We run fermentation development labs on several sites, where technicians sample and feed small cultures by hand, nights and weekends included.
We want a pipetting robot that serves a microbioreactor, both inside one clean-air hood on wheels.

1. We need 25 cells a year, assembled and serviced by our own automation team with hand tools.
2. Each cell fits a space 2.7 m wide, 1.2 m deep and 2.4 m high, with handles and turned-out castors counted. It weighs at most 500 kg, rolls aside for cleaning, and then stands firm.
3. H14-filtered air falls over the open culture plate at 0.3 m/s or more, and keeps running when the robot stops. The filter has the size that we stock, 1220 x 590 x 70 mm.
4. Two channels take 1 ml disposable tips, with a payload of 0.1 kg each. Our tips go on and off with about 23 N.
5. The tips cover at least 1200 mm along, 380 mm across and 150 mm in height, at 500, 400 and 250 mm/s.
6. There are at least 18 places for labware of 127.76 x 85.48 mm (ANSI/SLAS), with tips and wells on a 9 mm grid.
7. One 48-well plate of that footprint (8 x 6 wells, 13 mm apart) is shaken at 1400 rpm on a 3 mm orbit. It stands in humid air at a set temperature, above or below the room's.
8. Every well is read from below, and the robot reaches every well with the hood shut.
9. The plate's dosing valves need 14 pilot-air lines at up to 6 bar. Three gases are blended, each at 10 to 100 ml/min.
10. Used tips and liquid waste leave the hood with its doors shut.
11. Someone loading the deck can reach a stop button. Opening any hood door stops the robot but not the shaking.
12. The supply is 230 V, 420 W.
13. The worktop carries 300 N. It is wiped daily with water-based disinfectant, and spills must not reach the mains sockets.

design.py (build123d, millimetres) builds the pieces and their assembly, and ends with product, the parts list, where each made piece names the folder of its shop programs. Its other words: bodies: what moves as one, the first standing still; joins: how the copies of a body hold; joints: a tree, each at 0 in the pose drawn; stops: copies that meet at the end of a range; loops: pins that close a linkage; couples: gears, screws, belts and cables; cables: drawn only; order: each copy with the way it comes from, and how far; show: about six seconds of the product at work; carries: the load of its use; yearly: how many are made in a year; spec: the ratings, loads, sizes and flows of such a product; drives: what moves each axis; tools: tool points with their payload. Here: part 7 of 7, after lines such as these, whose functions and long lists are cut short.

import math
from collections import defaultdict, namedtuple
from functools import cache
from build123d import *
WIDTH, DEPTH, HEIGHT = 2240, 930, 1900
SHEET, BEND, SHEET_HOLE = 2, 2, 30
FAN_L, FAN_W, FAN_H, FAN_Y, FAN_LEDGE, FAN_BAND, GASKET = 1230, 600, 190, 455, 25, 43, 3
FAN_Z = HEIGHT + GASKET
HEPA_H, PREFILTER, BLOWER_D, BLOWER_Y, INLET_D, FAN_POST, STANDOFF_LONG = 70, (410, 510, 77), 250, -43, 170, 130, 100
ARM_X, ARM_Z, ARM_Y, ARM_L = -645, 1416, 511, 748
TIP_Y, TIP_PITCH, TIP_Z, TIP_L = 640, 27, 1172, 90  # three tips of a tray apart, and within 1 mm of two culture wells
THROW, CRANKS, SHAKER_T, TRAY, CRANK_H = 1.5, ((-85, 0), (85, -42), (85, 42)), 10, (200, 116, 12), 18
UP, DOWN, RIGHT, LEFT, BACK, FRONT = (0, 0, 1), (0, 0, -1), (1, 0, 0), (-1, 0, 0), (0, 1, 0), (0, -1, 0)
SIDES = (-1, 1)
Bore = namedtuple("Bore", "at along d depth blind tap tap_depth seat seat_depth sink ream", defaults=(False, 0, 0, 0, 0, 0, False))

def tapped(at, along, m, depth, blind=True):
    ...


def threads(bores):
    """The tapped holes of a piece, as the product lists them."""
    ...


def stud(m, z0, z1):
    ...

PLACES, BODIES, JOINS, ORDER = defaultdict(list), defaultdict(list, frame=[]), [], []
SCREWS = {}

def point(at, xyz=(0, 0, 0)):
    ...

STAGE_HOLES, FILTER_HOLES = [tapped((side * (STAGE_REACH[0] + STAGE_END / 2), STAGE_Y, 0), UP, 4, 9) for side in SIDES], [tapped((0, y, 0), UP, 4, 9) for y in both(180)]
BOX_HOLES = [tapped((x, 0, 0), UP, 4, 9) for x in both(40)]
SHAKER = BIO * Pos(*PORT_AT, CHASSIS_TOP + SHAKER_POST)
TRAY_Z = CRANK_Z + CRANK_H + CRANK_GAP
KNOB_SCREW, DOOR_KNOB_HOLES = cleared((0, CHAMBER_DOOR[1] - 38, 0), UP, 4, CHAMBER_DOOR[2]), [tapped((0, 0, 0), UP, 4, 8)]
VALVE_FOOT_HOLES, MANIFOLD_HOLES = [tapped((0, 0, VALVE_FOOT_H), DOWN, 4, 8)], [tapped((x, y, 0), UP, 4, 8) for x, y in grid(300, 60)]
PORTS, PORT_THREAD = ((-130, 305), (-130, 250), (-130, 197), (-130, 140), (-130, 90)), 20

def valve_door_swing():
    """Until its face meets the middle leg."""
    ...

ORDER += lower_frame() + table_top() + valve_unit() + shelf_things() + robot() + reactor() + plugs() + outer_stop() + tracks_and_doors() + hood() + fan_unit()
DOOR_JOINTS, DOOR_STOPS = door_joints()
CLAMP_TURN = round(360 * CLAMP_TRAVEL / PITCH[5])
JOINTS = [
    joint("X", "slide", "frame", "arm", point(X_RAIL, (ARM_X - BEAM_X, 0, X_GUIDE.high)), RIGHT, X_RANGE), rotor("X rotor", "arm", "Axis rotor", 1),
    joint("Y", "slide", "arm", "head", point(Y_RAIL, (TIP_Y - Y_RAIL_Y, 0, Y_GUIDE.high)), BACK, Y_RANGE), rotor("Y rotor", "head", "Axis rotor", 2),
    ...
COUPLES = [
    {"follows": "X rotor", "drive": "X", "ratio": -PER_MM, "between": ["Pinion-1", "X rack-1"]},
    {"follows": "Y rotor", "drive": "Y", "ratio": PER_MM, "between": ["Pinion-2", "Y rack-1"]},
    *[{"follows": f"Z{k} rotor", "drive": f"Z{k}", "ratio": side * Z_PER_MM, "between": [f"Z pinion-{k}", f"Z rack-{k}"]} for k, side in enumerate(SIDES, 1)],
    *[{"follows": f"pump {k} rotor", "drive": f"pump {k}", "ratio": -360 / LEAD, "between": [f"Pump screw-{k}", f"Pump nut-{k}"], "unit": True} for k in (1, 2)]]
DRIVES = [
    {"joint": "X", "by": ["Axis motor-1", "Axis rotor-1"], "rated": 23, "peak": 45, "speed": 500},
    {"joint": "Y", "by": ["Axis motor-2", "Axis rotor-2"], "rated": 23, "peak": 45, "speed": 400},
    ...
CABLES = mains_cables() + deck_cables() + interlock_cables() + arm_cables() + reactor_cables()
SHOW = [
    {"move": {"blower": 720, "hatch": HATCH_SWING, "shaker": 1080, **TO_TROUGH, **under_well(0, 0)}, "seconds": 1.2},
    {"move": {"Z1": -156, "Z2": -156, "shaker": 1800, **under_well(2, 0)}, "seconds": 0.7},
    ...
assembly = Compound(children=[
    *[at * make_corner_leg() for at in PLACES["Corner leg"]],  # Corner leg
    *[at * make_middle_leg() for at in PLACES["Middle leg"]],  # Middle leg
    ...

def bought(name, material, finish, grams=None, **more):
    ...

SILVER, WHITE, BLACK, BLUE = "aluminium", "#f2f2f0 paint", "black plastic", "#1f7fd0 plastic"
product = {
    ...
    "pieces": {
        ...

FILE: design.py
        "Filter ledge": bought("self-adhesive closed-cell sponge strip 25 x 30, EPDM, 1700 long, mitred", "foam", "grey rubber", 150),
        "Climate probe": bought("snap-in temperature and humidity probe for a 12 hole", "PC", "white plastic", 8),
        "Climate controller": bought("reversing Peltier temperature controller 24 V, 3 A, with fan output, humidity input and RS-485", "ABS", "grey plastic", 140, threads=threads(BOX_HOLES)),
        "Door knob": bought("knob 20, M4", "PA6", BLACK, 4, threads=threads(DOOR_KNOB_HOLES)),
        "Door switch": bought("self-adhesive reed switch with two contacts, 24 V 0.5 A", "ABS", "white plastic", 4),
        "Port block": bought("14-way pneumatic face connector with seals", "acetal (POM)", "white plastic", 15),
        "Filter bank": bought("LED and photodiode unit with six filter modules, 24 V 12 W", "aluminium", "black paint", 3200, threads=threads(FILTER_HOLES)),
        "Bearing inner ring": {"bought": "BEARING 625"},
        "Bearing outer ring": {"bought": "BEARING 625"},
        "Culture plate": bought("48-well microfluidic culture plate, clear floor, SLAS footprint", "PS", BLACK, 90),
        "Valve foot": bought("instrument foot 30 x 32, M4", "PA6", BLACK, 18, threads=threads(VALVE_FOOT_HOLES)),
        "Manifold": bought("valve island with 14 solenoid valves, 24 V 20 W", "aluminium", SILVER, 3000, threads=threads(MANIFOLD_HOLES)),
        "Regulator": bought("miniature pressure regulator, panel mount M12", "brass", "nickel", 110, threads=stud(12, SHEET, -12)),
        "Regulator knob": bought("miniature pressure regulator, panel mount M12", "aluminium", "#8c8a84 paint", 15, threads=threads([tapped((0, 0, 0), DOWN, 12, 13)])),  # drawn in one with the regulator's panel nut
        "Gauge": bought("snap-in panel pressure gauge 40, 0 to 6 bar", "ABS", "#55565c plastic", 60),
        "Blue coupling": bought("bulkhead gas coupling M20 x 1.5, blue", "acetal (POM)", "#1f6f9a plastic", 45, threads=stud(PORT_THREAD, 0, -14)),
        "Red coupling": bought("bulkhead gas coupling M20 x 1.5, red", "acetal (POM)", "#b0301e plastic", 45, threads=stud(PORT_THREAD, 0, -14)),
        "Black coupling": bought("bulkhead gas coupling M20 x 1.5, black", "acetal (POM)", "black plastic", 45, threads=stud(PORT_THREAD, 0, -14)),
        "Green coupling": bought("slim bulkhead gas coupling M20 x 1.5, green", "acetal (POM)", "#1f6a5a plastic", 28, threads=stud(PORT_THREAD, 0, -14)),
        "Data gland": bought("cable gland M20 x 1.5 with bend relief, for a cable of 6", "brass", "nickel", 60, threads=stud(PORT_THREAD, 0, -14)),
        "Coupling nut": bought("lock nut M20 x 1.5", "PA6", BLACK, 2, threads=threads([Bore((0, 0, 0), UP, PORT_THREAD, 6, tap=PORT_THREAD, tap_depth=6)])),
        "Pivot pin": {"bought": "ISO2338 5x16"},
        "Thrust washer": {"bought": "NYLON M5"},
        "Storage tub": bought("storage tub 60 l", "PP", "#c9cbd6 plastic", 1400, prop=True),
        "Tub lid": bought("lid of a storage tub", "PP", "#eeeef6 plastic", 550, prop=True),
        "Tub latch": bought("clip of a storage tub", "PP", "#2c8f9a plastic", 35, prop=True),
        "Parts bin": bought("open-front stacking bin", "PP", BLACK, 1100, prop=True),
        "Waste box": bought("waste container 25 l for used tips", "PP", BLACK, 1300, prop=True),
        "Can": bought("can 5 l with a cap for tubes", "HDPE", "#55565c plastic", 260, prop=True),
        "Laptop": bought("laptop computer, shut", "ABS", "#1c2022 plastic", 2200, prop=True),
        **{name: {"bought": f"{standard} {'' if standard == 'TAPPING' else 'M'}{m}x{length}"} for name, (standard, m, length) in SCREWS.items()}},
    "bodies": dict(BODIES),
    "joins": JOINS,
    "joints": JOINTS,
    "couples": COUPLES,
    "loops": [{"between": ["tray", f"idler {k}"], "at": point(SHAKER, (CRANKS[k][0] + THROW, CRANKS[k][1], TRAY_Z)), "axis": UP} for k in (1, 2)],
    "stops": [*DOOR_STOPS, {"joint": "valve door", "at": 0, "between": ["Cap screw M5x20-1", "Pot magnet-1"]},
              {"joint": "valve door", "at": valve_door_swing(), "between": ["Door bar-1", "Middle leg-1"]},
              {"joint": "chamber door", "at": 0, "between": ["Steel disc-1", "Catch magnet-1"]}, {"joint": "chamber door", "at": 90, "between": ["Chamber door-1", "Chamber-1"]},
              {"joint": "reactor door", "at": 0, "between": ["Reactor door-1", "Door frame-1"]},
              {"joint": "plate clamp", "at": 0, "between": ["Thrust pad-1", "Culture plate-1"]}, {"joint": "plate clamp", "at": CLAMP_TURN, "between": ["Thrust pad-1", "Clamp post-1"]}],
    "drives": DRIVES,
    "tools": [{"on": f"Tip-{k}", "at": [ARM_X, TIP_Y + side * TIP_PITCH / 2, TIP_Z], "payload_kg": 0.1} for k, side in enumerate(SIDES, 1)],
    "cables": CABLES,
    "order": ORDER,
    "show": SHOW,
    "carries": [{"on": ["Worktop-1"], "newtons": 300}],
    "spec": {"size": [WIDTH + 8, None, FAN_Z + FAN_H + SHEET + PREFILTER[2]], "volts": 230, "watts": 420, "hot": {"Peltier unit-1": 60},
             "grams": 370000},
}
